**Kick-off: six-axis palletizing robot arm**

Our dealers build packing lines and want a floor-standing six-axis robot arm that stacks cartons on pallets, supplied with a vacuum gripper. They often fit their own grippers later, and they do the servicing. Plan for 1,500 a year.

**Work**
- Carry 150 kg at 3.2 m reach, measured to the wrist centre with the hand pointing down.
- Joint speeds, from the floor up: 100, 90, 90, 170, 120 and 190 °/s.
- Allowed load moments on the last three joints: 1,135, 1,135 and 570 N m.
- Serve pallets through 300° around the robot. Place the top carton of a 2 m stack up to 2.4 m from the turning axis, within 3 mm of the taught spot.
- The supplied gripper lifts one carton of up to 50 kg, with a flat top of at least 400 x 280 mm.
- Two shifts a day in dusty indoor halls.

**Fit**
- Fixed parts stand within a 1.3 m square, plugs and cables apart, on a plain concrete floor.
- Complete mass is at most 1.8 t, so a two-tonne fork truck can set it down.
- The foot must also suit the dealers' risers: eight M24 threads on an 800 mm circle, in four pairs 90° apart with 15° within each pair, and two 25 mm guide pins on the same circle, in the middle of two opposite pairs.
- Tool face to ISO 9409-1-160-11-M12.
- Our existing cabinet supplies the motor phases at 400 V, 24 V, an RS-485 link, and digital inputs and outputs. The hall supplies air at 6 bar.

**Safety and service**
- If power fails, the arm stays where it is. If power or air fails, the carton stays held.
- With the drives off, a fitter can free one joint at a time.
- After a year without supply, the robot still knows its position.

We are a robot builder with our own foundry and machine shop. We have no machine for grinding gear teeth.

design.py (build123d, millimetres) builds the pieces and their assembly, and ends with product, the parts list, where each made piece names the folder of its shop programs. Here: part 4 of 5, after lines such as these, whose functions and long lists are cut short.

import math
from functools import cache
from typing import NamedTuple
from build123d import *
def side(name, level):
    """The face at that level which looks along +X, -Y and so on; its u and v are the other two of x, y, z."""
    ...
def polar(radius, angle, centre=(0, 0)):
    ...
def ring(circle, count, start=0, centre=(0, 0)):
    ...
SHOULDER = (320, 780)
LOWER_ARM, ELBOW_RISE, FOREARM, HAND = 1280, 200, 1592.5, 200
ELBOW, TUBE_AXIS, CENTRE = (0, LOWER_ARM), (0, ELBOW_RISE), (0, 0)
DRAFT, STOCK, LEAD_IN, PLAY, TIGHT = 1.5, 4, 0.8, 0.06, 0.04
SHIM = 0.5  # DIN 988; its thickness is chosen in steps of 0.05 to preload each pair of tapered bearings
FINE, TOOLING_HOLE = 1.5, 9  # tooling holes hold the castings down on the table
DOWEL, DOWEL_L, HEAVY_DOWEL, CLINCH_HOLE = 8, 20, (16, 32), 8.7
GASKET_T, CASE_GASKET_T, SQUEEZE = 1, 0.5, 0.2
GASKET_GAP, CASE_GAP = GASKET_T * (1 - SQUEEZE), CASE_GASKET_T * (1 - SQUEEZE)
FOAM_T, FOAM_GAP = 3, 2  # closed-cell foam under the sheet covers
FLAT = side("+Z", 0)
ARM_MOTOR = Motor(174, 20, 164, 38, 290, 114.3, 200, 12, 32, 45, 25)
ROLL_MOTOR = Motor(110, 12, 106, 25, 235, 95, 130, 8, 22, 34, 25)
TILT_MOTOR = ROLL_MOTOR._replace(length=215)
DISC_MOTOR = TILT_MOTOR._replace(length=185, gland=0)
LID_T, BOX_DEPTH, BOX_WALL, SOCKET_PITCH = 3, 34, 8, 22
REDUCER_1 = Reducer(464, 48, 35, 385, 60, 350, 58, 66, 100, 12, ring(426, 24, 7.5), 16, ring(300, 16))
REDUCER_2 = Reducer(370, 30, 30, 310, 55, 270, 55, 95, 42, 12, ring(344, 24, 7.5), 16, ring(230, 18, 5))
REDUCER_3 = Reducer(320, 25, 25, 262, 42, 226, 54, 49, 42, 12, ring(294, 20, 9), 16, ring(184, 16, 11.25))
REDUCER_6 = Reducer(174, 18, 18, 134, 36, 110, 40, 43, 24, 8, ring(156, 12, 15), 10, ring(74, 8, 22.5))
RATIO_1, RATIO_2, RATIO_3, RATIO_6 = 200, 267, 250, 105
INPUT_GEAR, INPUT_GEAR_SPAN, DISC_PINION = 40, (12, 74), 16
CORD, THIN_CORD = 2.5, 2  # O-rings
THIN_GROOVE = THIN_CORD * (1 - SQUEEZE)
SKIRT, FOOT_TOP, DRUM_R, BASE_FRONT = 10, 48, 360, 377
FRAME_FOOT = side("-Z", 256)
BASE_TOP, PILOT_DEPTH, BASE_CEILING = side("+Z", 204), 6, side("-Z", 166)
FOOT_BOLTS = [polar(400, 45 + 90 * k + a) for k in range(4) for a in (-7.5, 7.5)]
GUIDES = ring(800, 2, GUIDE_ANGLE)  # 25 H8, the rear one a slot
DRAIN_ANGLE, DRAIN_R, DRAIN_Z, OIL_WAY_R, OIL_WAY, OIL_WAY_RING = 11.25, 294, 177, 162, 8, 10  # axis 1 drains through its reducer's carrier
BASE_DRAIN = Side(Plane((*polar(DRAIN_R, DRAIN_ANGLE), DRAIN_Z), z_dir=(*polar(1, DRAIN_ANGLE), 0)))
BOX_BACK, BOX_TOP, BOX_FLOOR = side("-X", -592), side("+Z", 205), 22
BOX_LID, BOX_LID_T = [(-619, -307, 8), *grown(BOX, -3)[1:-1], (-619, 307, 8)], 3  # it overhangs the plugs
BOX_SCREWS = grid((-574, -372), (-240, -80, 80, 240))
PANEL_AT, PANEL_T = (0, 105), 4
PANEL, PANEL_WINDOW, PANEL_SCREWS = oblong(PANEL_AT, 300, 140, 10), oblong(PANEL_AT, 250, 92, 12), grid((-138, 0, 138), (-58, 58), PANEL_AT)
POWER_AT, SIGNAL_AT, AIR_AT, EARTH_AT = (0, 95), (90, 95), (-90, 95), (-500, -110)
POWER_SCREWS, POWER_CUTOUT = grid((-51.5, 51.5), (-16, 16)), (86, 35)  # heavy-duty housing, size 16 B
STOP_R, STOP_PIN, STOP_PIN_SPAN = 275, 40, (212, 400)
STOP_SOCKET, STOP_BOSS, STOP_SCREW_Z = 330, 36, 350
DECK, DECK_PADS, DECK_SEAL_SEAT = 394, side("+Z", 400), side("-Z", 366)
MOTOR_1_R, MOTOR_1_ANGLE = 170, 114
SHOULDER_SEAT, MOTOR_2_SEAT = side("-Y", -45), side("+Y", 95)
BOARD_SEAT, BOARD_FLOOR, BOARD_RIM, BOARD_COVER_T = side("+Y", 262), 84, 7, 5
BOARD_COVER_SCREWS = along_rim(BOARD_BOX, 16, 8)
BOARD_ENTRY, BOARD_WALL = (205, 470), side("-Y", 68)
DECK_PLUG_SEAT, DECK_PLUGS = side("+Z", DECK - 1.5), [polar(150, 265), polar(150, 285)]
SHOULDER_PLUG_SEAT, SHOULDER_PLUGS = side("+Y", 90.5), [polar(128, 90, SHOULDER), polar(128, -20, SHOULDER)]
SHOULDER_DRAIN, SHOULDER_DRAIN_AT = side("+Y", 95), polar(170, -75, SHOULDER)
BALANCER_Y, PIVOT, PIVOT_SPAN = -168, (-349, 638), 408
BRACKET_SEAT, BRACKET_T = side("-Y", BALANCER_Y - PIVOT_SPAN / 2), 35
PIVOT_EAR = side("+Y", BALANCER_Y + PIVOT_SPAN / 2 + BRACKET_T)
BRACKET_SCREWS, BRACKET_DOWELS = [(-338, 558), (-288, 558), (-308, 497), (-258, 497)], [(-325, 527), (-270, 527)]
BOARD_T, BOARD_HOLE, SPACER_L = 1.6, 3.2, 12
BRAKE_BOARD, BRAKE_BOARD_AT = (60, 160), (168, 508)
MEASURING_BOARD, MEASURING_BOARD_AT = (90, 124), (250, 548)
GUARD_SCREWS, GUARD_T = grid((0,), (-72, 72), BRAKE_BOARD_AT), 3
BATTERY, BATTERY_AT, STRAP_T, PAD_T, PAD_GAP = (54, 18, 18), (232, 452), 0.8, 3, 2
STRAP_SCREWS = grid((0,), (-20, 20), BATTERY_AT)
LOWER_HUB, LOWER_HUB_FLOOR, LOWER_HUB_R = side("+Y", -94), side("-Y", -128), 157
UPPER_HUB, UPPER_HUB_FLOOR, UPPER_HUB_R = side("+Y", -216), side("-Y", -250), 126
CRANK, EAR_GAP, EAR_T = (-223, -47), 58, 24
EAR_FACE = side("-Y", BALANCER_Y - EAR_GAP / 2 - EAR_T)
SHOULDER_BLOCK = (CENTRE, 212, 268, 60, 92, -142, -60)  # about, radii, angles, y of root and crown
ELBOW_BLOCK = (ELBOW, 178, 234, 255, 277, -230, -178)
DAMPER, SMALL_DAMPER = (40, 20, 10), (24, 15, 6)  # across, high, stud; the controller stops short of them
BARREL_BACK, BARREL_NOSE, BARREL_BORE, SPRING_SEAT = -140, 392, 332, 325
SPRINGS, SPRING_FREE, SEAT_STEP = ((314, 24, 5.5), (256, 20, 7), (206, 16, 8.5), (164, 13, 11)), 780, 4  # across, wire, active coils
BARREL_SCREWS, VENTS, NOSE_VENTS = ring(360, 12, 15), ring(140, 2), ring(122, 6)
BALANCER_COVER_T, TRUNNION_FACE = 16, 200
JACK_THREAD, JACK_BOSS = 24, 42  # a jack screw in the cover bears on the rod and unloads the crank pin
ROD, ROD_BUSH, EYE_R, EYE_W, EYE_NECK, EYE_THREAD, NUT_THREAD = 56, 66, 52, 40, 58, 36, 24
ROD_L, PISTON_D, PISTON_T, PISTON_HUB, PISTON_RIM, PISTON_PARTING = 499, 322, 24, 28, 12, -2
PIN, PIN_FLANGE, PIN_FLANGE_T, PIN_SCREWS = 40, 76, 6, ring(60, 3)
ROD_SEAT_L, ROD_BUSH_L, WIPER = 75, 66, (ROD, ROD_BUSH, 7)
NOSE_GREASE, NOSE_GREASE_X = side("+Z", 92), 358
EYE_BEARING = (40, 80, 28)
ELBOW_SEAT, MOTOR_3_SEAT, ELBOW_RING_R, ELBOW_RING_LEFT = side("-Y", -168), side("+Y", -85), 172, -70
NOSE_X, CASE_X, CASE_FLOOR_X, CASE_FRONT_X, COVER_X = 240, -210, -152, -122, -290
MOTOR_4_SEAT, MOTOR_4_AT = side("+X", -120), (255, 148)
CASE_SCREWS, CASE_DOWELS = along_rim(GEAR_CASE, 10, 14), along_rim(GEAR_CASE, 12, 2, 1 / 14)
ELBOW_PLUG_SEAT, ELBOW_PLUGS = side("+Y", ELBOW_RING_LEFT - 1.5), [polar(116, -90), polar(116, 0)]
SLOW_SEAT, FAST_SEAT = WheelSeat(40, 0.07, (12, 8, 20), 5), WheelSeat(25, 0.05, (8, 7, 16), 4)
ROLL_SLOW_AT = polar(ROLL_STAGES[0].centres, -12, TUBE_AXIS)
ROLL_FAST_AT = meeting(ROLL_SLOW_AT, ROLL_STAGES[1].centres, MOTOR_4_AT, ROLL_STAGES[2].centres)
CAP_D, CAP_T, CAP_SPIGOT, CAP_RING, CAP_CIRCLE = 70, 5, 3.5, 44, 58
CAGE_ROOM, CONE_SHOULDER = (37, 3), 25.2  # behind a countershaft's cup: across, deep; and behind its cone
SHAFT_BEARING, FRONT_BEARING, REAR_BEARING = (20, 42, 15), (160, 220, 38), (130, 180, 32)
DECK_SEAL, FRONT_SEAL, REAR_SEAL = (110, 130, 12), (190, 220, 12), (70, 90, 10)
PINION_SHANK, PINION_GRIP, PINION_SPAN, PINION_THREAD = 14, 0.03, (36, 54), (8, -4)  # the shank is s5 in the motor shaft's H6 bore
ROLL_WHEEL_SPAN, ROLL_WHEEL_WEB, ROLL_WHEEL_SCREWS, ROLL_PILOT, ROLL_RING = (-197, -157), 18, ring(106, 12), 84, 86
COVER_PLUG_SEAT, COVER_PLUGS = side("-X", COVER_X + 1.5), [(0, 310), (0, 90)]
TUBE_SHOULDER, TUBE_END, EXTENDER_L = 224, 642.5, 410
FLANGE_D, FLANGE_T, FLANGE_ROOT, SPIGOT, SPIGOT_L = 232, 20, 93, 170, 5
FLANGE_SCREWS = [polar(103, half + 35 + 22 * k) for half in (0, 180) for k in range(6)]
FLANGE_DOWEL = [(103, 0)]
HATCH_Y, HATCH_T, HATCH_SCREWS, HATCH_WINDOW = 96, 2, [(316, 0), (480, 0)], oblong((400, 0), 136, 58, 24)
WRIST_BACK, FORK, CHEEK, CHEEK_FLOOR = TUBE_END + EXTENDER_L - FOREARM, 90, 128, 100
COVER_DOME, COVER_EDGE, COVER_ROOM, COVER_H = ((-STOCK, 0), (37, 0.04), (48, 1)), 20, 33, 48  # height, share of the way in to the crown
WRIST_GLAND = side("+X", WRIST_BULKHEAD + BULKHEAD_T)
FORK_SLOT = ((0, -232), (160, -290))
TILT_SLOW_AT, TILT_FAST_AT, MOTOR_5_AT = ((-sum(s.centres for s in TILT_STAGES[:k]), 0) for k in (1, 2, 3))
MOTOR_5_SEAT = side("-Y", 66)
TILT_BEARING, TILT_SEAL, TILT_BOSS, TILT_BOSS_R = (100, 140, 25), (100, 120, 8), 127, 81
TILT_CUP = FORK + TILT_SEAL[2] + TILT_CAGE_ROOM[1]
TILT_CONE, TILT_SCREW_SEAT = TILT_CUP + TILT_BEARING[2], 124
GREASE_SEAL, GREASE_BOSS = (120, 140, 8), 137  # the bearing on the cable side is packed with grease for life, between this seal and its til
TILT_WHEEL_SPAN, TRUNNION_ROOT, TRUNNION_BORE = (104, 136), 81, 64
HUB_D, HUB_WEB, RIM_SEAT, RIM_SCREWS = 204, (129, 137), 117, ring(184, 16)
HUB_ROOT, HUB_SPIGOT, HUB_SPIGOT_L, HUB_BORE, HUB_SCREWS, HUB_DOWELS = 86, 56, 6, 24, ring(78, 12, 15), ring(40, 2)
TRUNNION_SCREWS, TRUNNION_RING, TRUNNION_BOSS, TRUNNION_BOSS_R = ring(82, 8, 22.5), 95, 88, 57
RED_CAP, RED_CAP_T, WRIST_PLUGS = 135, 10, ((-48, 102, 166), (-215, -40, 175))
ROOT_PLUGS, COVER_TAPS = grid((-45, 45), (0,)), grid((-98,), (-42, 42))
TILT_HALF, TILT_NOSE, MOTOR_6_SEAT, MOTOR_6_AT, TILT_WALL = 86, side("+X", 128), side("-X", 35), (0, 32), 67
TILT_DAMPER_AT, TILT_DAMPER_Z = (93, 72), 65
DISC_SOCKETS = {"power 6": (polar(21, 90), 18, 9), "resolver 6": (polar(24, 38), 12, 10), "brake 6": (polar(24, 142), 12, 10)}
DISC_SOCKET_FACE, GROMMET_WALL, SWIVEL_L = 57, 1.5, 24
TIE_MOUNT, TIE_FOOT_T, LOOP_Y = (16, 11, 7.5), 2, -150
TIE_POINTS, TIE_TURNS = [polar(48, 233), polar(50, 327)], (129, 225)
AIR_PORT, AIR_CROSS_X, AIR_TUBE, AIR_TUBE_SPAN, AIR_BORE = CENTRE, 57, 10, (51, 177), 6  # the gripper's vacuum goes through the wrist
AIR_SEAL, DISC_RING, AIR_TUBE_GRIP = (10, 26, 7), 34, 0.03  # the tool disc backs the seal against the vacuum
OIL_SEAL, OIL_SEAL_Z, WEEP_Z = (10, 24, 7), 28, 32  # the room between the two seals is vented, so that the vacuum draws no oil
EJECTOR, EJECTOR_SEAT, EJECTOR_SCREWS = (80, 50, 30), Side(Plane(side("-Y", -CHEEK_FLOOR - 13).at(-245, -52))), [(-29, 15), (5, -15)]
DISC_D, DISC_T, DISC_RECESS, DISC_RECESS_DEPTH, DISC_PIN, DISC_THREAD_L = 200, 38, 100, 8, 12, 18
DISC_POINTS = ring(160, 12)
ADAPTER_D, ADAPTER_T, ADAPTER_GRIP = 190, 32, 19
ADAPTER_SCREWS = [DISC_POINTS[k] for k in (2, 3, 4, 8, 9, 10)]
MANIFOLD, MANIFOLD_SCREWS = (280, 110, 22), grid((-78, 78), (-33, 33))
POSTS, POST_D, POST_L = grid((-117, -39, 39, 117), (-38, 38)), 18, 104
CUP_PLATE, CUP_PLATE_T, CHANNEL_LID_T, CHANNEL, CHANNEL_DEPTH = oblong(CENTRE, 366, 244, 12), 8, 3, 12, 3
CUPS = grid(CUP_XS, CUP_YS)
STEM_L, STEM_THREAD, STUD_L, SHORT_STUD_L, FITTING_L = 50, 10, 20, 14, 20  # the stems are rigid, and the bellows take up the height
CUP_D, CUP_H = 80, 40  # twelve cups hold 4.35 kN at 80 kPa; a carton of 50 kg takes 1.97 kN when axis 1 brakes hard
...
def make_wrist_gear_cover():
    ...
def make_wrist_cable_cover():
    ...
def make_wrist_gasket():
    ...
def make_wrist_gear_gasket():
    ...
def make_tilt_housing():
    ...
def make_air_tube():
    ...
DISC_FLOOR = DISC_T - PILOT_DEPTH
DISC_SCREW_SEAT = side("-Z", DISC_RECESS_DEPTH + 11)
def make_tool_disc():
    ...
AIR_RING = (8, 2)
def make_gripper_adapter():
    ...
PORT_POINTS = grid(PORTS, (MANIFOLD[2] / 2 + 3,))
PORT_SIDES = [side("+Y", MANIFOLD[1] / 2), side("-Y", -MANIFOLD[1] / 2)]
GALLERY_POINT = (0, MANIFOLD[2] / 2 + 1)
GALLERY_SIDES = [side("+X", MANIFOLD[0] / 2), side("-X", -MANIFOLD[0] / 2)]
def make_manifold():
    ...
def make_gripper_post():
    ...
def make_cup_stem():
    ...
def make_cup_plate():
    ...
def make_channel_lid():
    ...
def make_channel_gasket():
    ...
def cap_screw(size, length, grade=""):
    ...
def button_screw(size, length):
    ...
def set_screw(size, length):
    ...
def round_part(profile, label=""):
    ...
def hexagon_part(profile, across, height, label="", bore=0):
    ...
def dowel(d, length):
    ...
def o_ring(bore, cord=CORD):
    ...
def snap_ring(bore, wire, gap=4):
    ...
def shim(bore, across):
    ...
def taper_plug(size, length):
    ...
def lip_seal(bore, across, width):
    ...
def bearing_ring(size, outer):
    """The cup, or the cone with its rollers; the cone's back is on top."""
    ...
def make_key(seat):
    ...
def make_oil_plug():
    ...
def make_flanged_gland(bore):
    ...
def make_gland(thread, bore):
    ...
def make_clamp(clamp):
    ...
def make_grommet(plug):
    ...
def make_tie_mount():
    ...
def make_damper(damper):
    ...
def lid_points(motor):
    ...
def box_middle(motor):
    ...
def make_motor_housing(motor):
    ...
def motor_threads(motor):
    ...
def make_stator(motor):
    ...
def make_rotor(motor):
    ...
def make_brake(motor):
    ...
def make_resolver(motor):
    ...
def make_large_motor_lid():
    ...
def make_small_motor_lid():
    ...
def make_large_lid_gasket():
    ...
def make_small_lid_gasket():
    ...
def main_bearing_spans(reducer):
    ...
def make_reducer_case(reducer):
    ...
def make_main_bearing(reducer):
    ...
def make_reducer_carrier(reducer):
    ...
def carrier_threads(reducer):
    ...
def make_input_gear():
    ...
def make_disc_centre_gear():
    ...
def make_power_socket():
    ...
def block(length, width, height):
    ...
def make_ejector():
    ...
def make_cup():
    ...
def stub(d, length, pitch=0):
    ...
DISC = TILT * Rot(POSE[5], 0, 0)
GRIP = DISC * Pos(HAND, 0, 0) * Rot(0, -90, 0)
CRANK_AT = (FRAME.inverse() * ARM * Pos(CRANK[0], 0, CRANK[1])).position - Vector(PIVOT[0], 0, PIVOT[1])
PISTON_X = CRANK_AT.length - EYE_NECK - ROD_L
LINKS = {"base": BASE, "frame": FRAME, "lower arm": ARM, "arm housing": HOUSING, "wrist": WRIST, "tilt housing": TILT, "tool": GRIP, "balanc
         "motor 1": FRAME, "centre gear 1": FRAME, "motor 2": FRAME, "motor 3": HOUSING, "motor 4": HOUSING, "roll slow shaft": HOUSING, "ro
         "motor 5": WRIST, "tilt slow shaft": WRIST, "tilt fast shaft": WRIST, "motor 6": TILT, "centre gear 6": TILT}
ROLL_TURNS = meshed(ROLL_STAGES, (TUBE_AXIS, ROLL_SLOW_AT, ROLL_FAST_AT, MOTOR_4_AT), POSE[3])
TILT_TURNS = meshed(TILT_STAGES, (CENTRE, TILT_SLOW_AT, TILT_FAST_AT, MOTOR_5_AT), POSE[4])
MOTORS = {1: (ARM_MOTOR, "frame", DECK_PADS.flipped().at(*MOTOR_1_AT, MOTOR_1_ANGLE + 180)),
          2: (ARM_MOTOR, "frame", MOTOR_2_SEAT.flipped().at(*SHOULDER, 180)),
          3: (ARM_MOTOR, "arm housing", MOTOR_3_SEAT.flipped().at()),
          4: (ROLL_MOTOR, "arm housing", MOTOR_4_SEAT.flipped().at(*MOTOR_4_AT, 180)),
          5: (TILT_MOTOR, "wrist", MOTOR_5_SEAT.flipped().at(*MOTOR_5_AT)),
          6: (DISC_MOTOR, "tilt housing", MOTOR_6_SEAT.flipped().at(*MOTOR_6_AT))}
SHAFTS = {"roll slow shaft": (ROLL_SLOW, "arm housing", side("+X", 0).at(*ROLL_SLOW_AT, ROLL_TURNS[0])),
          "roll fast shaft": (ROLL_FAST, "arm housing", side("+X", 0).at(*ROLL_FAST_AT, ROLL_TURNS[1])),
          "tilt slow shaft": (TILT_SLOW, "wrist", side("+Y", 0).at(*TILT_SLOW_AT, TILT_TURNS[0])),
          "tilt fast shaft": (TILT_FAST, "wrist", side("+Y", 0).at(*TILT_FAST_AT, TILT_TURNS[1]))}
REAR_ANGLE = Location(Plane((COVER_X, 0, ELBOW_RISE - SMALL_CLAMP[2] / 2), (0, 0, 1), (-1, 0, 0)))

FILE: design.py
BIG_CLAMPS = [("base", BASE_CLAMP.at()), ("frame", FRAME_STAND.up(STAND_H).at()), ("frame", DECK_CLAMP.at()), ("lower arm", HUB_STAND.up(STAND_H).at()), ("lower arm", ELBOW_CLAMP.at()), ("arm housing", NOSE_CLAMP.at())]
SMALL_CLAMPS = [("arm housing", CASE_CLAMP.at()), ("arm housing", Pos(COVER_X - ANGLE_CLAMP, 0, ELBOW_RISE - SMALL_CLAMP[2] / 2)), ("wrist", CHEEK_CLAMP.at())]
BODIES, LABELS = {body: [] for body in LINKS}, {}


def spread(face, points):
    return [face.at(*p) for p in points]


def on(body, *places):
    return [(body, place) for place in places or [Location()]]


def upon(seats, *places):
    return [(body, seat * place) for body, seat in seats for place in places]


def stators(*axes):
    return [MOTORS[k][1:] for k in axes]


def rotors(*axes):
    return [(f"motor {k}", MOTORS[k][2]) for k in axes]


def copies(name, *numbers):
    return [f"{name}-{k}" for k in numbers or range(1, 1 + sum(c.rpartition("-")[0] == name for body in BODIES.values() for c in body))]


def fit(name, piece, seats):
    """Copies of a piece, each at its place on its body."""
    LABELS[name] = piece.label
    for body, place in seats:
        BODIES[body].append(f"{name}-{len(copies(name)) + 1}")
        yield LINKS[body] * place * piece


def point(link, *at):
    return [round(v, 3) for v in (link * Pos(*at)).position]


def way(link, *along):
    return [round(v, 6) for v in ((link * Pos(*along)).position - link.position).normalized()]


if __name__ == "__main__":
    panel_back = BOX_BACK.up(FOAM_GAP)
    panel, board_cover = panel_back.up(PANEL_T), BOARD_SEAT.up(GASKET_GAP + BOARD_COVER_T)
    cover_inside, guard = BOARD_SEAT.up(GASKET_GAP).flipped(), board_cover.up(GASKET_GAP + GUARD_T)
    boards = cover_inside.up(SPACER_L)
    bracket = BRACKET_SEAT.up(BRACKET_T)
    rod, piston, eye = side("+X", PISTON_X), side("+X", PISTON_X - PISTON_HUB), Pos(CRANK_AT.length, 0, 0)
    pins = on("frame", PIVOT_EAR.at(*PIVOT), bracket.at(*PIVOT)) + on("lower arm", EAR_FACE.at(*CRANK))
    arm_tube, extender = Pos(-FOREARM, 0, 0), Pos(TUBE_END - FOREARM, 0, 0)
    hatches = on("wrist", *(arm_tube * side(name, HATCH_Y * sense).at() for name, sense in (("+Y", 1), ("-Y", -1))))
    flanges = [side("-X", WRIST_BACK - EXTENDER_L), side("-X", WRIST_BACK)]
    cheeks = [side("+Y", 0), side("-Y", 0)]
    grommets = on("tilt housing", *(cheeks[1].up(TRUNNION_ROOT).at(*at) for at, _, _ in DISC_SOCKETS.values()))
    tie_mounts = on("tilt housing", *(cheeks[1].up(GREASE_BOSS).at(*p, turn) for p, turn in zip(TIE_POINTS, TIE_TURNS)))
    front_bearing, rear_bearing = side("+X", TUBE_SHOULDER - FRONT_BEARING[2]), side("-X", CASE_FLOOR_X + SHIM + REAR_BEARING[2])
    shaft_bearings = [(name, body, place * end) for name, (shaft, body, place) in SHAFTS.items() for end in (side("+Z", shaft.ends[0]).at(), side("-Z", shaft.ends[1]).at())]
    caps = on("arm housing", *spread(ROLL_CAP_SEAT, (ROLL_SLOW_AT, ROLL_FAST_AT))) + on("wrist", *spread(TILT_CAP_SEAT, (TILT_SLOW_AT, TILT_FAST_AT)))
    keys = [(name, place * Pos(shaft.seat.d / 2 - shaft.seat.key_depth, 0, sum(shaft.hub) / 2)) for name, (shaft, _, place) in SHAFTS.items()]
    entries = on("base", BASE_WALL.at(*BASE_ENTRY)) + on("frame", BOARD_WALL.at(*BOARD_ENTRY))
    carrier_6 = on("tool", GRIP.inverse() * DISC * TILT_NOSE.at())
    cases = {1: on("frame", FRAME_FOOT.at()), 2: on("frame", SHOULDER_SEAT.at(*SHOULDER)), 3: on("arm housing", ELBOW_SEAT.at()), 6: on("tilt housing", TILT_NOSE.at())}
    races = lambda axis, reducer: upon(cases[axis], *(Pos(0, 0, z) for z, _ in main_bearing_spans(reducer)))
    lids = [(body, place * Pos(0, 0, -motor.length - GASKET_GAP)) for motor, body, place in MOTORS.values()]
    stands, angle = on("frame", FRAME_STAND.at()) + on("lower arm", HUB_STAND.at()), on("arm housing", REAR_ANGLE)
    clinches = [seat for seats, (cut,) in ((stands, STAND_CUTS), (angle, ANGLE_CUTS)) for seat in upon(seats, *spread(cut.side.flipped().up(BRACKET_SHEET), cut.points))]
    manifold = side("+Z", -ADAPTER_T - MANIFOLD[2])
    channel_lid = manifold.up(-POST_L)
    cup_plate = channel_lid.up(-CHANNEL_LID_T - GASKET_GAP - CUP_PLATE_T)
    cups = cup_plate.up(-STEM_L - FITTING_L)

    assembly = Compound(children=[
        *fit("Floor plate", make_floor_plate(), on("base")),  # Floor plate
        *fit("Guide pin", make_guide_pin(), on("base", *spread(FLAT, GUIDES))),  # Guide pin
        *fit("Guide pin screw", cap_screw(5, 40), on("base", *spread(FLAT.up(18), GUIDES))),  # Guide pin screw
        *fit("Base", make_base(), on("base")),  # Base
        *fit("Foot washer", round_part(tube(25, 44, 0, 4), "ISO7089 M24"), on("base", *spread(FLAT.up(FOOT_TOP), FOOT_BOLTS))),  # Foot washer
        *fit("Foot bolt", hexagon_part(tube(0, 24, -80, 0), 36, 15, "ISO4017 M24x80"), on("base", *spread(FLAT.up(FOOT_TOP + 4), FOOT_BOLTS))),  # Foot bolt
        *fit("Base gasket", make_base_gasket(), on("base", BOX_TOP.at())),  # Base gasket
        *fit("Base lid", make_base_lid(), on("base", BOX_TOP.up(FOAM_GAP).at())),  # Base lid
        *fit("Base lid screw", button_screw(6, 14), on("base", *spread(BOX_TOP.up(FOAM_GAP + BOX_LID_T), BOX_SCREWS))),  # Base lid screw
        *fit("Panel gasket", make_panel_gasket(), on("base", BOX_BACK.up(FOAM_T).flipped().at())),  # Panel gasket
        *fit("Connector plate", make_connector_plate(), on("base", panel.flipped().at())),  # Connector plate
        *fit("Connector plate screw", button_screw(6, 16), on("base", *spread(panel, PANEL_SCREWS))),  # Connector plate screw
        *fit("Power socket", make_power_socket(), on("base", panel.at(*POWER_AT))),  # Power socket
        *fit("Power socket screw", cap_screw(4, 8), upon(on("base", panel.at(*POWER_AT)), *spread(FLAT.up(4), POWER_SCREWS))),  # Power socket screw
        *fit("Signal socket", hexagon_part([(0, -16), (10, -16), (10, 2), (11.5, 2), (11.5, 24), (0, 24)], 26, 5, bore=(19, 10, 25)), on("base", panel.at(*SIGNAL_AT))),  # Signal socket
        *fit("Air inlet", hexagon_part(tube(0, 12, -16, 18), 17, 5, bore=(4, -17, 19)), on("base", panel.at(*AIR_AT))),  # Air inlet
        *fit("Signal socket nut", hexagon_part(tube(0, 28, 0, 10), 30, 10, "ISO4035 M20x1.5", (20, -1, 11)), on("base", panel_back.flipped().at(*SIGNAL_AT))),  # Signal socket nut
        *fit("Air inlet nut", hexagon_part(tube(0, 17, 0, 6), 18, 6, "ISO4035 M12x1.5", (12, -1, 7)), on("base", panel_back.flipped().at(*AIR_AT))),  # Air inlet nut
        *fit("Earth washer", round_part(tube(6.4, 11, 0, 0.7)), on("base", side("+Z", BOX_FLOOR + 20).at(*EARTH_AT))),  # Earth washer
        *fit("Earth screw", cap_screw(6, 10), on("base", side("+Z", BOX_FLOOR + 20.7).at(*EARTH_AT))),  # Earth screw
        *fit("Reducer 1 carrier", make_reducer_carrier(REDUCER_1), on("base", FRAME_FOOT.at())),  # Reducer 1 carrier
        *fit("Reducer 1 case", make_reducer_case(REDUCER_1), cases[1]),  # Reducer 1 case
        *fit("Reducer 1 bearing", make_main_bearing(REDUCER_1), races(1, REDUCER_1)),  # Reducer 1 bearing
        *fit("Reducer 1 centre gear", round_part(tube(DECK_SEAL[0] + PLAY, 2 * MOTOR_1_R - INPUT_GEAR - 0.4, -REDUCER_1.back - 22, -REDUCER_1.back - 0.2)), on("centre gear 1", FRAME_FOOT.at())),  # Reducer 1 centre gear
        *fit("Reducer 1 input gear", make_input_gear(), rotors(1)),  # Reducer 1 input gear
        *fit("Reducer 1 O-ring", o_ring(REDUCER_1.pilot + 1), upon(cases[1], Pos(0, 0, 0.4 * CORD))),  # Reducer 1 O-ring
        *fit("Drain O-ring", o_ring(OIL_WAY_RING, THIN_CORD), on("base", BASE_TOP.up(THIN_GROOVE / 2 - PILOT_DEPTH).at(*polar(OIL_WAY_R, DRAIN_ANGLE)))),  # Drain O-ring
        *fit("Base screw", cap_screw(16, 55, "12.9"), on("base", *spread(BASE_CEILING, REDUCER_1.out_points))),  # Base screw
        *fit("Frame screw", cap_screw(12, 55, "12.9"), upon(cases[1], *spread(FLAT.up(REDUCER_1.grip), REDUCER_1.case_points))),  # Frame screw
        *fit("Cable guard", make_cable_guard(), on("base")),  # Cable guard
        *fit("Guard ring", snap_ring(*GUARD_RING), on("base", Pos(0, 0, GUARD_RING_Z))),  # Guard ring
        *fit("Frame", make_frame(), on("frame")),  # Frame
        *fit("Deck seal", lip_seal(*DECK_SEAL), on("frame", DECK_SEAL_SEAT.up(-DECK_SEAL[2] - 2).at())),  # Deck seal
        *fit("Stop pin", make_stop_pin(), on("frame", Pos(STOP_R, 0))),  # Stop pin
        *fit("Stop pin screw", set_screw(8, 16), on("frame", side("+X", STOP_R + STOP_PIN / 2 - 0.05 + 16).at(0, STOP_SCREW_Z))),  # Stop pin screw
        *fit("Board gasket", make_board_gasket(), on("frame", cover_inside.at())),  # Board gasket
        *fit("Board cover", make_board_cover(), on("frame", board_cover.flipped().at())),  # Board cover
        *fit("Board cover screw", button_screw(6, 16), on("frame", *spread(board_cover, BOARD_COVER_SCREWS))),  # Board cover screw
        *fit("Guard gasket", make_guard_gasket(), on("frame", guard.up(-GUARD_T).flipped().at())),  # Guard gasket
        *fit("Button guard", make_button_guard(), on("frame", guard.flipped().at())),  # Button guard
        *fit("Button guard screw", button_screw(4, 8), on("frame", *spread(guard, GUARD_SCREWS))),  # Button guard screw
        *fit("Board spacer", hexagon_part(tube(0, 3, -4.5, 1), 5.5, SPACER_L, bore=(3, 5, SPACER_L)), on("frame", *spread(cover_inside, SPACERS))),  # Board spacer
        *fit("Brake board", make_brake_board(), on("frame", boards.at(*BRAKE_BOARD_AT))),  # Brake board
        *fit("Measuring board", make_measuring_board(), on("frame", boards.at(*MEASURING_BOARD_AT))),  # Measuring board
        *fit("Board screw", cap_screw(3, 6), on("frame", *spread(boards.up(BOARD_T), SPACERS))),  # Board screw
        *fit("Battery pad", block(*BATTERY[:2], PAD_T), on("frame", cover_inside.at(*BATTERY_AT))),  # Battery pad
        *fit("Battery", block(*BATTERY), on("frame", cover_inside.up(PAD_GAP).at(*BATTERY_AT))),  # Battery
        *fit("Battery strap", make_battery_strap(), on("frame", cover_inside.at(*BATTERY_AT, 90))),  # Battery strap
        *fit("Strap screw", cap_screw(3, 6), on("frame", *spread(cover_inside.up(STRAP_T), STRAP_SCREWS))),  # Strap screw
        *fit("Reducer 2 case", make_reducer_case(REDUCER_2), cases[2]),  # Reducer 2 case
        *fit("Reducer 2 bearing", make_main_bearing(REDUCER_2), races(2, REDUCER_2)),  # Reducer 2 bearing
        *fit("Reducer 2 carrier", make_reducer_carrier(REDUCER_2), on("lower arm", SHOULDER_SEAT.at())),  # Reducer 2 carrier
        *fit("Reducer 2 input gear", make_input_gear(), rotors(2)),  # Reducer 2 input gear
        *fit("Reducer 2 O-ring", o_ring(REDUCER_2.pilot + 1), upon(cases[2], Pos(0, 0, 0.4 * CORD))),  # Reducer 2 O-ring
        *fit("Shoulder case screw", cap_screw(12, 50, "12.9"), upon(cases[2], *spread(FLAT.up(REDUCER_2.grip), REDUCER_2.case_points))),  # Shoulder case screw
        *fit("Lower arm", make_lower_arm(), on("lower arm")),  # Lower arm
        *fit("Shoulder screw", cap_screw(16, 50, "12.9"), on("lower arm", *spread(LOWER_HUB_FLOOR, REDUCER_2.out_points))),  # Shoulder screw
        *fit("Elbow screw", cap_screw(16, 50, "12.9"), on("lower arm", *spread(UPPER_HUB_FLOOR, UPPER_HUB_SCREWS))),  # Elbow screw
        *fit("Arm damper", make_damper(DAMPER), on("lower arm", *(seat.at() for block in (SHOULDER_BLOCK, ELBOW_BLOCK) for seat in damper_seats(block)))),  # Arm damper
        *fit("Balancer bracket", make_balancer_bracket(), on("frame", BRACKET_SEAT.at())),  # Balancer bracket
        *fit("Bracket screw", cap_screw(16, 50, "12.9"), on("frame", *spread(bracket.up(-10), BRACKET_SCREWS))),  # Bracket screw
        *fit("Bracket dowel", dowel(*HEAVY_DOWEL), on("frame", *spread(BRACKET_SEAT.up(-HEAVY_DOWEL[1] / 2), BRACKET_DOWELS))),  # Bracket dowel
        *fit("Pivot pin", make_pivot_pin(), pins[:2]),  # Pivot pin
        *fit("Grease plug", set_screw(8, 8), upon(pins[:2], Pos(0, 0, PIN_FLANGE_T)) + on("balancer", NOSE_GREASE.up(-1).at(NOSE_GREASE_X))),  # Grease plug
        *fit("Crank pin", make_crank_pin(), pins[2:]),  # Crank pin
        *fit("Pin screw", cap_screw(6, 16), upon(pins, *spread(FLAT.up(PIN_FLANGE_T), PIN_SCREWS))),  # Pin screw
        *fit("Balancer housing", make_balancer_housing(), on("balancer")),  # Balancer housing
        *fit("Pivot bush", make_pivot_bush(), on("balancer", *(face.up(TRUNNION_FACE).at() for face in cheeks))),  # Pivot bush
        *fit("Rod bush", make_rod_bush(), on("balancer", side("+X", BARREL_NOSE - ROD_SEAT_L).at())),  # Rod bush
        *fit("Rod wiper", lip_seal(*WIPER), on("balancer", side("+X", BARREL_NOSE - ROD_SEAT_L + ROD_BUSH_L).at())),  # Rod wiper
        *fit("Balancer cover", make_balancer_cover(), on("balancer", side("-X", BARREL_BACK).at())),  # Balancer cover
        *fit("Balancer cover screw", cap_screw(10, 30), on("balancer", *spread(side("-X", BARREL_BACK - BALANCER_COVER_T), BARREL_SCREWS))),  # Balancer cover screw
        *fit("Jack plug", taper_plug(JACK_THREAD, 12), on("balancer", side("-X", BARREL_BACK - JACK_BOSS).at())),  # Jack plug
        *fit("Outer spring", make_outer_spring(), on("balancer", piston.at())),  # Outer spring
        *fit("Second spring", make_second_spring(), on("balancer", piston.up(SEAT_STEP).at())),  # Second spring
        *fit("Third spring", make_third_spring(), on("balancer", piston.up(2 * SEAT_STEP).at())),  # Third spring
        *fit("Inner spring", make_inner_spring(), on("balancer", piston.up(3 * SEAT_STEP).at())),  # Inner spring
        *fit("Piston rod", make_piston_rod(), on("balancer rod", rod.at())),  # Piston rod
        *fit("Piston", make_piston(), on("balancer rod", piston.at())),  # Piston
        *fit("Piston nut", hexagon_part(tube(0, 33, 0, 28.7), 36, 21.5, "ISO7040 M24", (NUT_THREAD, -1, 30)), on("balancer rod", rod.flipped().up(PISTON_T).at())),  # Piston nut
        *fit("Rod eye", make_rod_eye(), on("balancer rod", eye * Rot(0, -90, 0))),  # Rod eye
        *fit("Eye bearing outer ring", round_part([(33, -14), (40, -14), (40, 14), (33, 14), (35.5, 0, 30)]), on("balancer rod", eye * cheeks[0].at())),  # Eye bearing outer ring
        *fit("Eye bearing inner ring", round_part([(20, -14), (26, -14), (33.2, -12), (35.4, 0, 30), (33.2, 12), (26, 14), (20, 14)]), on("lower arm", side("+Y", BALANCER_Y).at(*CRANK))),  # Eye bearing inner ring
        *fit("Eye spacer", make_eye_spacer(), on("lower arm", *(side(name, BALANCER_Y).up(EYE_BEARING[2] / 2).at(*CRANK) for name in ("+Y", "-Y")))),  # Eye spacer
        *fit("Reducer 3 case", make_reducer_case(REDUCER_3), cases[3]),  # Reducer 3 case
        *fit("Reducer 3 bearing", make_main_bearing(REDUCER_3), races(3, REDUCER_3)),  # Reducer 3 bearing
        *fit("Reducer 3 carrier", make_reducer_carrier(REDUCER_3), on("lower arm", ELBOW_SEAT.at(*ELBOW))),  # Reducer 3 carrier
        *fit("Reducer 3 input gear", make_input_gear(), rotors(3)),  # Reducer 3 input gear
        *fit("Reducer 3 O-ring", o_ring(REDUCER_3.pilot + 1), upon(cases[3], Pos(0, 0, 0.4 * CORD))),  # Reducer 3 O-ring
        *fit("Elbow case screw", cap_screw(12, 45, "12.9"), upon(cases[3], *spread(FLAT.up(REDUCER_3.grip), REDUCER_3.case_points))),  # Elbow case screw
        *fit("Arm housing", make_arm_housing(), on("arm housing")),  # Arm housing
        *fit("Gear gasket", make_gear_gasket(), on("arm housing", side("+X", CASE_X - CASE_GASKET_T).at())),  # Gear gasket
        *fit("Gear cover", make_gear_cover(), on("arm housing")),  # Gear cover
        *fit("Gear cover screw", cap_screw(8, 60), on("arm housing", *spread(side("-X", CASE_X - 45), CASE_SCREWS))),  # Gear cover screw
        *fit("Gear cover dowel", dowel(DOWEL, DOWEL_L), on("arm housing", *spread(side("-X", CASE_X + DOWEL_L / 2), CASE_DOWELS))),  # Gear cover dowel
        *fit("Front bearing outer ring", bearing_ring(FRONT_BEARING, True), on("arm housing", front_bearing.at(*TUBE_AXIS))),  # Front bearing outer ring
        *fit("Front bearing inner ring", bearing_ring(FRONT_BEARING, False), on("wrist", arm_tube * front_bearing.at())),  # Front bearing inner ring
        *fit("Rear bearing outer ring", bearing_ring(REAR_BEARING, True), on("arm housing", rear_bearing.at(*TUBE_AXIS))),  # Rear bearing outer ring
        *fit("Rear bearing inner ring", bearing_ring(REAR_BEARING, False), on("wrist", arm_tube * rear_bearing.at())),  # Rear bearing inner ring
        *fit("Roll shim", shim(REAR_BEARING[0], 160), on("wrist", arm_tube * side("+X", CASE_FLOOR_X).at())),  # Roll shim
        *fit("Front seal", lip_seal(*FRONT_SEAL), on("arm housing", side("-X", NOSE_X - 1).at(*TUBE_AXIS))),  # Front seal
        *fit("Rear seal", lip_seal(*REAR_SEAL), on("arm housing", side("+X", COVER_X + 2).at(*TUBE_AXIS))),  # Rear seal
        *fit("Arm tube", make_arm_tube(), on("wrist", arm_tube)),  # Arm tube
        *fit("Hatch gasket", make_hatch_gasket(), hatches),  # Hatch gasket
        *fit("Tube hatch", make_tube_hatch(), upon(hatches, Pos(0, 0, FOAM_GAP))),  # Tube hatch
        *fit("Hatch screw", button_screw(6, 14), upon(hatches, *spread(FLAT.up(FOAM_GAP + HATCH_T), HATCH_SCREWS))),  # Hatch screw
        *fit("Roll O-ring", o_ring(ROLL_RING, THIN_CORD), on("wrist", arm_tube * side("+X", CASE_FLOOR_X + THIN_GROOVE / 2).at())),  # Roll O-ring
        *fit("Roll wheel", make_roll_wheel(), on("wrist", arm_tube * side("+X", 0).at())),  # Roll wheel
        *fit("Roll wheel screw", cap_screw(10, 35, "12.9"), upon(on("wrist", arm_tube), *spread(side("-X", ROLL_WEB_X), ROLL_WHEEL_SCREWS))),  # Roll wheel screw
        *fit("Cable sleeve", make_cable_sleeve(), on("wrist", arm_tube * side("+X", 0).at())),  # Cable sleeve
        *fit("Roll slow shaft", make_roll_slow_shaft(), on("roll slow shaft", SHAFTS["roll slow shaft"][2])),  # Roll slow shaft
        *fit("Roll slow wheel", make_roll_slow_wheel(), on("roll slow shaft", SHAFTS["roll slow shaft"][2])),  # Roll slow wheel
        *fit("Roll fast shaft", make_roll_fast_shaft(), on("roll fast shaft", SHAFTS["roll fast shaft"][2])),  # Roll fast shaft
        *fit("Roll fast wheel", make_roll_fast_wheel(), on("roll fast shaft", SHAFTS["roll fast shaft"][2])),  # Roll fast wheel
        *fit("Tilt slow shaft", make_tilt_slow_shaft(), on("tilt slow shaft", SHAFTS["tilt slow shaft"][2])),  # Tilt slow shaft
        *fit("Tilt slow wheel", make_tilt_slow_wheel(), on("tilt slow shaft", SHAFTS["tilt slow shaft"][2])),  # Tilt slow wheel
        *fit("Tilt fast shaft", make_tilt_fast_shaft(), on("tilt fast shaft", SHAFTS["tilt fast shaft"][2])),  # Tilt fast shaft
        *fit("Tilt fast wheel", make_tilt_fast_wheel(), on("tilt fast shaft", SHAFTS["tilt fast shaft"][2])),  # Tilt fast wheel
        *fit("Large key", make_key(SLOW_SEAT), keys[::2]),  # Large key
        *fit("Key", make_key(FAST_SEAT), keys[1::2]),  # Key
        *fit("Shaft bearing outer ring", bearing_ring(SHAFT_BEARING, True), [(body, place) for _, body, place in shaft_bearings]),  # Shaft bearing outer ring
        *fit("Shaft bearing inner ring", bearing_ring(SHAFT_BEARING, False), [(name, place) for name, _, place in shaft_bearings]),  # Shaft bearing inner ring
        *fit("Shaft shim", shim(CAGE_ROOM[0], SHAFT_BEARING[1]), upon(caps, Pos(0, 0, -CAP_SPIGOT - SHIM))),  # Shaft shim
        *fit("Cap O-ring", o_ring(CAP_RING, THIN_CORD), upon(caps, Pos(0, 0, -THIN_GROOVE / 2))),  # Cap O-ring
        *fit("Bearing cap", make_bearing_cap(), caps),  # Bearing cap
        *fit("Bearing cap screw", button_screw(5, 16), upon(caps, *spread(FLAT.up(CAP_T), ring(CAP_CIRCLE, 4, 45)))),  # Bearing cap screw
        *fit("Extender", make_extender(), on("wrist", extender)),  # Extender
        *fit("Flange screw", cap_screw(12, 40), on("wrist", *(face.up(FLANGE_T).at(*p) for face in flanges for p in FLANGE_SCREWS))),  # Flange screw
        *fit("Flange dowel", dowel(DOWEL, DOWEL_L), on("wrist", *(face.up(-DOWEL_L / 2).at(*FLANGE_DOWEL[0]) for face in flanges))),  # Flange dowel
        *fit("Wrist housing", make_wrist_housing(), on("wrist")),  # Wrist housing
        *fit("Wrist gear gasket", make_wrist_gear_gasket(), on("wrist", GEAR_FACE.up(CASE_GASKET_T).flipped().at())),  # Wrist gear gasket
        *fit("Wrist gear cover", make_wrist_gear_cover(), on("wrist")),  # Wrist gear cover
        *fit("Wrist gear cover screw", cap_screw(6, 30), on("wrist", *spread(GEAR_FACE.up(CASE_GAP + 19), GEAR_SCREWS))),  # Wrist gear cover screw
        *fit("Wrist dowel", dowel(DOWEL, DOWEL_L), on("wrist", *spread(GEAR_FACE.up(-DOWEL_L / 2), GEAR_DOWELS))),  # Wrist dowel
        *fit("Red cap", round_part([(0, -2), (RED_CAP / 2 - 2, -2), (RED_CAP / 2 - 2, -RED_CAP_T), (RED_CAP / 2, -RED_CAP_T), (RED_CAP / 2, 0, 1), (0, 0)]), on("wrist", GEAR_FACE.up(COVER_H + 3).at())),  # Red cap
        *fit("Wrist gasket", make_wrist_gasket(), on("wrist", CABLE_FACE.at())),  # Wrist gasket
        *fit("Wrist cable cover", make_wrist_cable_cover(), on("wrist")),  # Wrist cable cover
        *fit("Wrist cable cover screw", cap_screw(6, 30), on("wrist", *spread(CABLE_FACE.up(GASKET_GAP + 19), CABLE_SCREWS))),  # Wrist cable cover screw
        *fit("Tilt bearing outer ring", bearing_ring(TILT_BEARING, True), on("wrist", *(face.up(TILT_CUP).at() for face in cheeks))),  # Tilt bearing outer ring
        *fit("Tilt bearing inner ring", bearing_ring(TILT_BEARING, False), on("tilt housing", *(face.up(TILT_CUP).at() for face in cheeks))),  # Tilt bearing inner ring
        *fit("Tilt seal", lip_seal(*TILT_SEAL), on("wrist", *(face.up(FORK).at() for face in cheeks))),  # Tilt seal
        *fit("Grease seal", lip_seal(*GREASE_SEAL), on("wrist", cheeks[1].up(GREASE_BOSS).flipped().at())),  # Grease seal
        *fit("Tilt housing", make_tilt_housing(), on("tilt housing")),  # Tilt housing
        *fit("Tilt wheel", make_tilt_wheel(), on("tilt housing", cheeks[0].at())),  # Tilt wheel
        *fit("Tilt wheel screw", cap_screw(8, 20, "12.9"), on("tilt housing", *spread(cheeks[0].up(RIM_SEAT).flipped(), RIM_SCREWS))),  # Tilt wheel screw
        *fit("Tilt hub", make_tilt_hub(), on("tilt housing", cheeks[0].at())),  # Tilt hub
        *fit("Tilt hub dowel", dowel(DOWEL, DOWEL_L), on("tilt housing", *spread(cheeks[0].up(HUB_TIP - DOWEL_L / 2), HUB_DOWELS))),  # Tilt hub dowel
        *fit("Trunnion O-ring", o_ring(TRUNNION_RING, THIN_CORD), on("tilt housing", *(face.up(root + THIN_GROOVE / 2).at() for face, root in zip(cheeks, (HUB_ROOT, TRUNNION_ROOT))))),  # Trunnion O-ring
        *fit("Tilt shim", shim(TILT_BEARING[0], 120), on("tilt housing", cheeks[1].up(TILT_CONE).at())),  # Tilt shim
        *fit("Lead grommet", make_grommet(DISC_SOCKETS["power 6"][1]), grommets[:1]),  # Lead grommet
        *fit("Signal grommet", make_grommet(DISC_SOCKETS["brake 6"][1]), grommets[1:]),  # Signal grommet
        *fit("Tilt hub screw", cap_screw(12, 55, "12.9"), on("tilt housing", *spread(cheeks[0].up(TILT_SCREW_SEAT), HUB_SCREWS))),  # Tilt hub screw
        *fit("Hollow trunnion", make_hollow_trunnion(), on("tilt housing", cheeks[1].at())),  # Hollow trunnion
        *fit("Trunnion screw", cap_screw(8, 55, "12.9"), on("tilt housing", *spread(cheeks[1].up(TILT_SCREW_SEAT), TRUNNION_SCREWS))),  # Trunnion screw
        *fit("Tie mount", make_tie_mount(), tie_mounts),  # Tie mount
        *fit("Tie mount screw", button_screw(4, 6), upon(tie_mounts, Pos(0, 0, TIE_FOOT_T))),  # Tie mount screw
        *fit("Tilt damper", make_damper(SMALL_DAMPER), on("tilt housing", *(face.up(TILT_DAMPER_Z).at(*TILT_DAMPER_AT) for face in (FLAT, FLAT.flipped())))),  # Tilt damper
        *fit("Air swivel", hexagon_part([(0, -6), (5, -6), (5, 1), (6.5, 1), (6.5, SWIVEL_L), (0, SWIVEL_L)], 14, 6, bore=(AIR_BORE, -7, SWIVEL_L + 1)), on("tilt housing", cheeks[1].up(TRUNNION_ROOT).at(*AIR_PORT))),  # Air swivel
        *fit("Gallery plug", taper_plug(10, 8), on("tilt housing", side("-X", -60).at(-70, AIR_PORT[1]))),  # Gallery plug
        *fit("Crossing plug", taper_plug(8, 8), on("tilt housing", side("-Y", 1 - TRUNNION_BOSS).at(AIR_CROSS_X, AIR_PORT[1]))),  # Crossing plug

        *fit("Air tube", make_air_tube(), on("tilt housing", ALONG_X)),  # Air tube
        *fit("Reducer 6 case", make_reducer_case(REDUCER_6), cases[6]),  # Reducer 6 case
        *fit("Reducer 6 bearing", make_main_bearing(REDUCER_6), races(6, REDUCER_6)),  # Reducer 6 bearing
        *fit("Reducer 6 carrier", make_reducer_carrier(REDUCER_6), carrier_6),  # Reducer 6 carrier
        *fit("Oil seal", lip_seal(*OIL_SEAL), upon(carrier_6, side("-Z", OIL_SEAL_Z).at())),  # Oil seal
        *fit("Reducer 6 centre gear", make_disc_centre_gear(), on("centre gear 6", TILT_NOSE.flipped().up(REDUCER_6.back + 0.2).at())),  # Reducer 6 centre gear
        *fit("Reducer 6 input gear", round_part(flanged(0, PINION_SHANK + PINION_GRIP, 24, DISC_PINION, 15)), upon(rotors(6), Pos(0, 0, DISC_MOTOR.shaft_l))),  # Reducer 6 input gear
        *fit("Reducer 6 O-ring", o_ring(REDUCER_6.pilot + 1), upon(cases[6], Pos(0, 0, 0.4 * CORD))),  # Reducer 6 O-ring
        *fit("Tilt case screw", cap_screw(8, 30, "12.9"), upon(cases[6], *spread(FLAT.up(REDUCER_6.grip), REDUCER_6.case_points))),  # Tilt case screw
        *fit("Arm motor", make_motor_housing(ARM_MOTOR), stators(1, 2, 3)),  # Arm motor
        *fit("Arm motor stator", make_stator(ARM_MOTOR), stators(1, 2, 3)),  # Arm motor stator
        *fit("Arm motor brake", make_brake(ARM_MOTOR), stators(1, 2, 3)),  # Arm motor brake
        *fit("Arm motor resolver", make_resolver(ARM_MOTOR), stators(1, 2, 3)),  # Arm motor resolver
        *fit("Arm motor rotor", make_rotor(ARM_MOTOR), rotors(1, 2, 3)),  # Arm motor rotor
        *fit("Roll motor", make_motor_housing(ROLL_MOTOR), stators(4)),  # Roll motor
        *fit("Roll motor stator", make_stator(ROLL_MOTOR), stators(4)),  # Roll motor stator
        *fit("Roll motor brake", make_brake(ROLL_MOTOR), stators(4)),  # Roll motor brake
        *fit("Roll motor resolver", make_resolver(ROLL_MOTOR), stators(4)),  # Roll motor resolver
        *fit("Roll motor rotor", make_rotor(ROLL_MOTOR), rotors(4)),  # Roll motor rotor
        *fit("Tilt motor", make_motor_housing(TILT_MOTOR), stators(5)),  # Tilt motor
        *fit("Tilt motor stator", make_stator(TILT_MOTOR), stators(5)),  # Tilt motor stator
        *fit("Tilt motor brake", make_brake(TILT_MOTOR), stators(5)),  # Tilt motor brake
        *fit("Tilt motor resolver", make_resolver(TILT_MOTOR), stators(5)),  # Tilt motor resolver
        *fit("Tilt motor rotor", make_rotor(TILT_MOTOR), rotors(5)),  # Tilt motor rotor
        *fit("Disc motor", make_motor_housing(DISC_MOTOR), stators(6)),  # Disc motor
        *fit("Disc motor stator", make_stator(DISC_MOTOR), stators(6)),  # Disc motor stator
        *fit("Disc motor brake", make_brake(DISC_MOTOR), stators(6)),  # Disc motor brake
        *fit("Disc motor resolver", make_resolver(DISC_MOTOR), stators(6)),  # Disc motor resolver
        *fit("Disc motor rotor", make_rotor(DISC_MOTOR), rotors(6)),  # Disc motor rotor
        *fit("Motor pinion", make_motor_pinion(), on("motor 4", MOTOR_4_SEAT.flipped().at(*MOTOR_4_AT, ROLL_TURNS[2])) + on("motor 5", MOTOR_5_SEAT.flipped().at(*MOTOR_5_AT, TILT_TURNS[2]))),  # Motor pinion
        *fit("Pinion screw", cap_screw(5, 55), upon(rotors(4, 5), Pos(0, 0, PINION_SPAN[1]))),  # Pinion screw
        *fit("Large motor O-ring", o_ring(115), upon(stators(1, 2, 3), Pos(0, 0, -0.4 * CORD))),  # Large motor O-ring
        *fit("Small motor O-ring", o_ring(96), upon(stators(4, 5, 6), Pos(0, 0, -0.4 * CORD))),  # Small motor O-ring
        *fit("Large motor screw", cap_screw(12, 35), upon(stators(1, 2, 3), *spread(side("-Z", -ARM_MOTOR.flange_t), ring(ARM_MOTOR.circle, 4, 45)))),  # Large motor screw
        *fit("Small motor screw", cap_screw(8, 25), upon(stators(4, 5, 6), *spread(side("-Z", -ROLL_MOTOR.flange_t), ring(ROLL_MOTOR.circle, 4, 45)))),  # Small motor screw
        *fit("Large motor lid", make_large_motor_lid(), lids[:3]),  # Large motor lid
        *fit("Small motor lid", make_small_motor_lid(), lids[3:]),  # Small motor lid
        *fit("Large lid gasket", make_large_lid_gasket(), upon(lids[:3], Pos(0, 0, LID_T))),  # Large lid gasket
        *fit("Small lid gasket", make_small_lid_gasket(), upon(lids[3:], Pos(0, 0, LID_T))),  # Small lid gasket
        *fit("Motor lid screw", button_screw(4, 10), [(body, place * seat) for motor, body, place in MOTORS.values() for seat in spread(side("-Z", -motor.length - GASKET_GAP), lid_points(motor))]),  # Motor lid screw
        *fit("Motor gland", make_gland(25, 15), [(body, place * side("+X", motor.body / 2).at(0, box_middle(motor))) for motor, body, place in MOTORS.values() if motor.gland]),  # Motor gland
        *fit("Base gland", make_flanged_gland(BIG_CLAMP[0]), entries[:1]),  # Base gland
        *fit("Board gland", make_flanged_gland(26), entries[1:]),  # Board gland
        *fit("Gland screw", cap_screw(6, 25), upon(entries, *spread(FLAT.up(ENTRY_T), entry_points(CENTRE)))),  # Gland screw
        *fit("Wrist gland", make_gland(32, SMALL_CLAMP[0]), on("wrist", WRIST_GLAND.at())),  # Wrist gland
        *fit("Clamp stand", make_clamp_stand(), stands),  # Clamp stand
        *fit("Clamp angle", make_clamp_angle(), angle),  # Clamp angle
        *fit("Clinch nut", round_part([(3, -0.9), (CLINCH_HOLE / 2, -0.9), (CLINCH_HOLE / 2, 0), (5.5, 0), (5.5, 4), (3, 4)], "CLINCH M6"), clinches),  # Clinch nut
        *fit("Stand screw", cap_screw(6, 12), upon(stands, *spread(FLAT.up(BRACKET_SHEET), STAND_SCREWS))),  # Stand screw
        *fit("Angle screw", cap_screw(6, 12), on("arm housing", *spread(side("-X", COVER_X - BRACKET_SHEET), ANGLE_SCREWS))),  # Angle screw
        *fit("Large clamp", make_clamp(BIG_CLAMP), BIG_CLAMPS),  # Large clamp
        *fit("Large clamp screw", cap_screw(6, 50), upon(BIG_CLAMPS, *spread(FLAT.up(BIG_CLAMP[2]), clamp_points(BIG_CLAMP)))),  # Large clamp screw
        *fit("Small clamp", make_clamp(SMALL_CLAMP), SMALL_CLAMPS),  # Small clamp
        *fit("Small clamp screw", cap_screw(6, 45), upon(SMALL_CLAMPS, *spread(FLAT.up(SMALL_CLAMP[2]), clamp_points(SMALL_CLAMP)))),  # Small clamp screw
        *fit("Oil plug", make_oil_plug(), on("frame", *spread(DECK_PLUG_SEAT, DECK_PLUGS), *spread(SHOULDER_PLUG_SEAT, SHOULDER_PLUGS))),  # Oil plug
        *fit("Oil plug", make_oil_plug(), on("arm housing", *spread(ELBOW_PLUG_SEAT, ELBOW_PLUGS), *spread(COVER_PLUG_SEAT, COVER_PLUGS))),  # Oil plug
        *fit("Oil plug", make_oil_plug(), on("wrist", *(side("+Y", y).at(x, z) for x, z, y in WRIST_PLUGS))),  # Oil plug
        *fit("Drain plug", taper_plug(12, 10), on("base", BASE_DRAIN.at()) + on("frame", SHOULDER_DRAIN.at(*SHOULDER_DRAIN_AT)) + on("tilt housing", side("+Z", 98).at(79, 0))),  # Drain plug
        *fit("Vent plug", taper_plug(12, 10), on("wrist", *spread(side("+X", FORK_SLOT[0][1] - 3), ROOT_PLUGS))),  # Vent plug
        *fit("Tool disc", make_tool_disc(), on("tool")),  # Tool disc
        *fit("Air seal", lip_seal(*AIR_SEAL), on("tool", FLAT.up(DISC_FLOOR - AIR_SEAL[2]).at())),  # Air seal
        *fit("Disc O-ring", o_ring(DISC_RING, THIN_CORD), on("tool", Pos(0, 0, DISC_FLOOR - THIN_GROOVE / 2))),  # Disc O-ring
        *fit("Disc screw", cap_screw(10, 30, "12.9"), on("tool", *spread(DISC_SCREW_SEAT, REDUCER_6.out_points))),  # Disc screw
        *fit("Tool pin", dowel(DISC_PIN, 24), on("tool", FLAT.up(-12).at(*DISC_POINTS[0]))),  # Tool pin
        *fit("Adapter O-ring", o_ring(14, 2), on("tool", Pos(0, 0, 7.2))),  # Adapter O-ring
        *fit("Gripper adapter", make_gripper_adapter(), on("tool")),  # Gripper adapter
        *fit("Adapter screw", cap_screw(12, 35), on("tool", *spread(side("-Z", -ADAPTER_GRIP), ADAPTER_SCREWS))),  # Adapter screw
        *fit("Manifold O-ring", o_ring(*AIR_RING), on("tool", Pos(0, 0, 0.8 - ADAPTER_T))),  # Manifold O-ring
        *fit("Manifold", make_manifold(), on("tool", manifold.at())),  # Manifold
        *fit("Manifold screw", cap_screw(8, 40), on("tool", *spread(manifold.flipped(), MANIFOLD_SCREWS))),  # Manifold screw
        *fit("Port plug", taper_plug(8, 8), on("tool", *(manifold.at() * face.at(*p) for face in PORT_SIDES for p in PORT_POINTS))),  # Port plug
        *fit("Manifold plug", taper_plug(12, 10), on("tool", *(manifold.at() * face.at(*GALLERY_POINT) for face in GALLERY_SIDES))),  # Manifold plug
        *fit("Ejector", make_ejector(), on("wrist", EJECTOR_SEAT.at())),  # Ejector
        *fit("Ejector screw", cap_screw(5, 40), on("wrist", *spread(EJECTOR_SEAT.up(EJECTOR[2]), EJECTOR_SCREWS))),  # Ejector screw
        *fit("Gripper post", make_gripper_post(), on("tool", *spread(channel_lid, POSTS))),  # Gripper post
        *fit("Channel lid", make_channel_lid(), on("tool", channel_lid.up(-CHANNEL_LID_T).at())),  # Channel lid
        *fit("Channel gasket", make_channel_gasket(), on("tool", cup_plate.up(CUP_PLATE_T).at())),  # Channel gasket
        *fit("Cup plate", make_cup_plate(), on("tool", cup_plate.at())),  # Cup plate
        *fit("Cup stem", make_cup_stem(), on("tool", *spread(cup_plate, CUPS))),  # Cup stem
        *fit("Dome nut", hexagon_part([(0, 1), (7.6, 1), (7.6, 20, 7.5), (0, 20)], 16, 8, "DIN1587 M10", (10, -1, 12)), on("tool", *spread(channel_lid, CUPS), *spread(cup_plate.flipped(), POSTS))),  # Dome nut
        *fit("Cup fitting", hexagon_part([(2, -10), (4.6, -10), (5.8, -7), (5, -7), (5, 1), (2, 1)], 15, FITTING_L, bore=(10, 0.5, FITTING_L)), on("tool", *spread(cups, CUPS))),  # Cup fitting
        *fit("Suction cup", make_cup(), on("tool", *spread(cups, CUPS))),  # Suction cup
        *fit("Carton", block(*CARTON), on("tool", cups.up(-CUP_H - CARTON[2]).at(-10, 0))),  # Carton
    ])

    WHITE, IRON, CAST_ALUMINIUM, GEAR_STEEL = "#d4d5d3 paint", "ductile iron", "aluminium A356", "case-hardening steel 16MnCr5"
    spring_names = ["Outer spring", "Second spring", "Third spring", "Inner spring"]
    made = {(IRON, WHITE): ["Base", "Frame", "Lower arm", "Arm housing", "Arm tube", "Extender", "Tilt housing", "Balancer housing", "Balancer cover", "Balancer bracket", "Rod eye"],
            (IRON, "cast iron"): ["Piston"],
            (CAST_ALUMINIUM, WHITE): ["Gear cover", "Wrist housing", "Wrist gear cover", "Wrist cable cover"],
            (GEAR_STEEL, "steel"): ["Roll wheel", "Tilt wheel", "Motor pinion", *(f"{axis} {speed} {part}" for axis in ("Roll", "Tilt") for speed in ("slow", "fast") for part in ("shaft", "wheel"))],
            ("alloy steel 42CrMo4", "steel"): ["Tilt hub", "Hollow trunnion", "Cable sleeve"],
            ("alloy steel 42CrMo4", "zinc steel"): ["Stop pin", "Crank pin", "Guide pin"],
            ("alloy steel 42CrMo4", "blackened steel"): ["Pivot pin"],
            ("alloy steel 42CrMo4", "chrome"): ["Piston rod"],
            ("steel C45", "blackened steel"): ["Tool disc", "Eye spacer"],
            ("mild steel S235", "#555555 paint"): ["Floor plate"],
            ("steel DC01", WHITE): ["Base lid", "Tube hatch"],
            ("steel DC01", "zinc steel"): ["Connector plate", "Clamp stand", "Clamp angle", "Battery strap"],
            ("aluminium 5052-H32", WHITE): ["Board cover", "Button guard", "Large motor lid", "Small motor lid"],
            ("aluminium 6061-T6", "aluminium"): ["Gripper adapter", "Manifold", "Gripper post", "Cup stem", "Cup plate", "Channel lid"],
            ("aluminium 6061-T6", WHITE): ["Bearing cap"],
            ("stainless steel 303", "stainless steel"): ["Air tube"],
            ("phosphor bronze", "bronze"): ["Pivot bush", "Rod bush"],
            ("spring steel", "blackened steel"): spring_names,
            ("acetal (POM)", "black plastic"): ["Cable guard"],
            ("rubber NBR", "black rubber"): [f"{name} gasket" for name in ("Board", "Guard", "Gear", "Wrist", "Wrist gear", "Large lid", "Small lid", "Channel")],
            ("foam", "black foam"): [f"{name} gasket" for name in ("Base", "Panel", "Hatch")],
            ("FR4", "green plastic"): ["Brake board", "Measuring board"]}

    def bought(what, finish, grams, material="steel", threads=(), **more):
        return {"bought": what, "finish": finish, "material": material, "grams": grams, **({"threads": threads} if threads else {}), **more}

    def motor_unit(name, motor, rating, grams):
        what = f"AC servo motor 400 V {rating}, with 24 V brake, resolver and PTC"
        inside = (("stator", "copper", 0.4), ("rotor", "steel", 0.25), ("brake", "blackened steel", 0.11), ("resolver", "brass", 0.01))
        return {name: bought(what, WHITE, round(0.23 * grams), "aluminium", motor_threads(motor)), **{f"{name} {part}": bought(what, finish, round(share * grams)) for part, finish, share in inside}}

    def reducer_unit(axis, reducer, rating, case, carrier, bearing, gear, centre_gear=0):
        what = f"cycloidal reducer {rating}, with angular-contact main bearings and output seal"
        return {f"Reducer {axis} case": bought(what, WHITE, case), f"Reducer {axis} carrier": bought(what, "steel", carrier, threads=carrier_threads(reducer)),
                f"Reducer {axis} bearing": bought(what, "chrome", bearing), f"Reducer {axis} input gear": bought(what, "blackened steel", gear),
                **({f"Reducer {axis} centre gear": bought(what, "blackened steel", centre_gear)} if centre_gear else {})}

    def bearing_unit(name, what, grams):
        """A tapered bearing comes apart: its cone and its cup are fitted one by one."""
        halves = (("inner", ", cone", 0.68), ("outer", ", cup", 0.32))
        return {f"{name} {part} ring": bought(what + half * what.startswith("tapered"), "steel", round(share * grams)) for part, half, share in halves}

    def seal_unit(size, grams):
        return bought("radial shaft seal DIN 3760 {}x{}x{}".format(*size), "black rubber", grams, "rubber NBR")

    pieces = {**{name: {"folder": name.lower().replace(" ", "_"), "material": material, "finish": finish} for (material, finish), names in made.items() for name in names},
              **{name: {"bought": label} for name, label in LABELS.items() if label},
              **motor_unit("Arm motor", ARM_MOTOR, "5 kW, 24 N m to 2000 rpm, 70 N m peak, 4200 rpm at most", 26000),
              **motor_unit("Roll motor", ROLL_MOTOR, "3 kW, 12 N m, 34 N m peak", 11000),
              **motor_unit("Tilt motor", TILT_MOTOR, "2.4 kW, 12 N m, 32 N m peak", 10000),
              **motor_unit("Disc motor", DISC_MOTOR, "2 kW, 8 N m, 22 N m peak", 9000),
              **reducer_unit(1, REDUCER_1, f"hollow, 4000 N m, {RATIO_1}:1", 34000, 48000, 2000, 300, 5000),
              **reducer_unit(2, REDUCER_2, f"7000 N m, {RATIO_2}:1", 22000, 58000, 1500, 300),
              **reducer_unit(3, REDUCER_3, f"5000 N m, {RATIO_3}:1", 15000, 32000, 1000, 300),
              **reducer_unit(6, REDUCER_6, f"hollow, 600 N m, {RATIO_6}:1", 3200, 5200, 200, 40, 240),
              **bearing_unit("Front bearing", "tapered roller bearing 32932, 160x220x38", 4200),
              **bearing_unit("Rear bearing", "tapered roller bearing 32926, 130x180x32", 2400),
              **bearing_unit("Tilt bearing", "tapered roller bearing 32920, 100x140x25", 1150),
              **bearing_unit("Shaft bearing", "tapered roller bearing 32004, 20x42x15", 100),
              **bearing_unit("Eye bearing", "sealed spherical roller bearing 2208, 40x80x28", 570),
              "Deck seal": seal_unit(DECK_SEAL, 70), "Front seal": seal_unit(FRONT_SEAL, 170), "Rear seal": seal_unit(REAR_SEAL, 40), "Tilt seal": seal_unit(TILT_SEAL, 50),
              "Grease seal": seal_unit(GREASE_SEAL, 60),
              "Air seal": bought("radial shaft seal for pressure, 10 bar, 10x26x7", "black rubber", 5, "rubber NBR"),
              **{f"{name} shim": bought(f"shim ring DIN 988 {size}x{SHIM}", "steel", grams) for name, size, grams in (("Roll", "130x160", 27), ("Tilt", "100x120", 13))},
              "Shaft shim": bought(f"shim ring for a housing bore, 37x42x{SHIM}", "steel", 1),
              "Oil seal": seal_unit(OIL_SEAL, 4),
              "Rod wiper": bought("metal-cased rod wiper seal {}x{}x{}".format(*WIPER), "black rubber", 18, "rubber NBR"),
              "Guard ring": bought("round wire snap ring DIN 7993 A 100", "steel", 20, "spring steel", flexible=True),
              "Earth washer": bought("serrated lock washer DIN 6798 A 6.4", "zinc steel", 0.4),
              **{f"{name} grommet": bought(f"rubber sealing sleeve {plug}x{plug + 2 * GROMMET_WALL:g}x10", "black rubber", 1, "rubber NBR")
                 for name, (_, plug, _) in zip(("Lead", "Signal"), DISC_SOCKETS.values())},
              "Red cap": bought("rubber-coated sealing end cap 135x10", "#d42a30 plastic", 190),
              **{name: bought("parallel key DIN 6885 A {}x{}x{}".format(*seat.key), "steel", grams) for name, seat, grams in (("Key", FAST_SEAT, 6), ("Large key", SLOW_SEAT, 13))},
              "Oil plug": bought("screw plug DIN 908 M12x1.5 with sealing ring", "blackened steel", 14, threads=stub(12, 10.5, FINE)),
              **{f"{name} plug": bought(f"taper plug DIN 906 M{size}x{pitch}", "blackened steel", round(size**2 * length / 200), threads=stub(size, length, pitch))
                 for name, size, pitch, length in (("Jack", JACK_THREAD, FINE, 12), ("Drain", 12, FINE, 10), ("Vent", 12, FINE, 10), ("Manifold", 12, FINE, 10), ("Gallery", 10, 1, 8), ("Crossing", 8, 1, 8), ("Port", 8, 1, 8))},
              "Arm damper": bought("stop buffer of solid polyurethane rubber, 92 Shore A, 40x20 with M10 stud", "grey rubber", 60, "rubber", stub(10, 10)),
              "Tilt damper": bought("stop buffer of solid polyurethane rubber, 95 Shore A, 24x15 with M6 stud", "grey rubber", 18, "rubber", stub(6, 6)),
              "Motor gland": bought("split multi-cable EMC gland M25x1.5, with screen contact", "nickel", 50, "brass", stub(25, 8, FINE)),
              "Wrist gland": bought("split multi-cable EMC gland M32x1.5, with screen contact", "nickel", 80, "brass", stub(32, 8, FINE)),
              **{f"{name} gland": bought(f"split multi-cable gland with two-hole flange and seal, for a {ENTRY_HOLE} mm hole", "light grey plastic", 50, "PA6") for name in ("Base", "Board")},
              "Large clamp": bought("cable clamp DIN 3015-1 group 4, 30 mm", "grey plastic", 48, "PP"),
              "Small clamp": bought("cable clamp DIN 3015-1 group 3, 20 mm", "grey plastic", 38, "PP"),
              "Tie mount": bought("screw-on cable tie mount", "white plastic", 1, "PA6"),
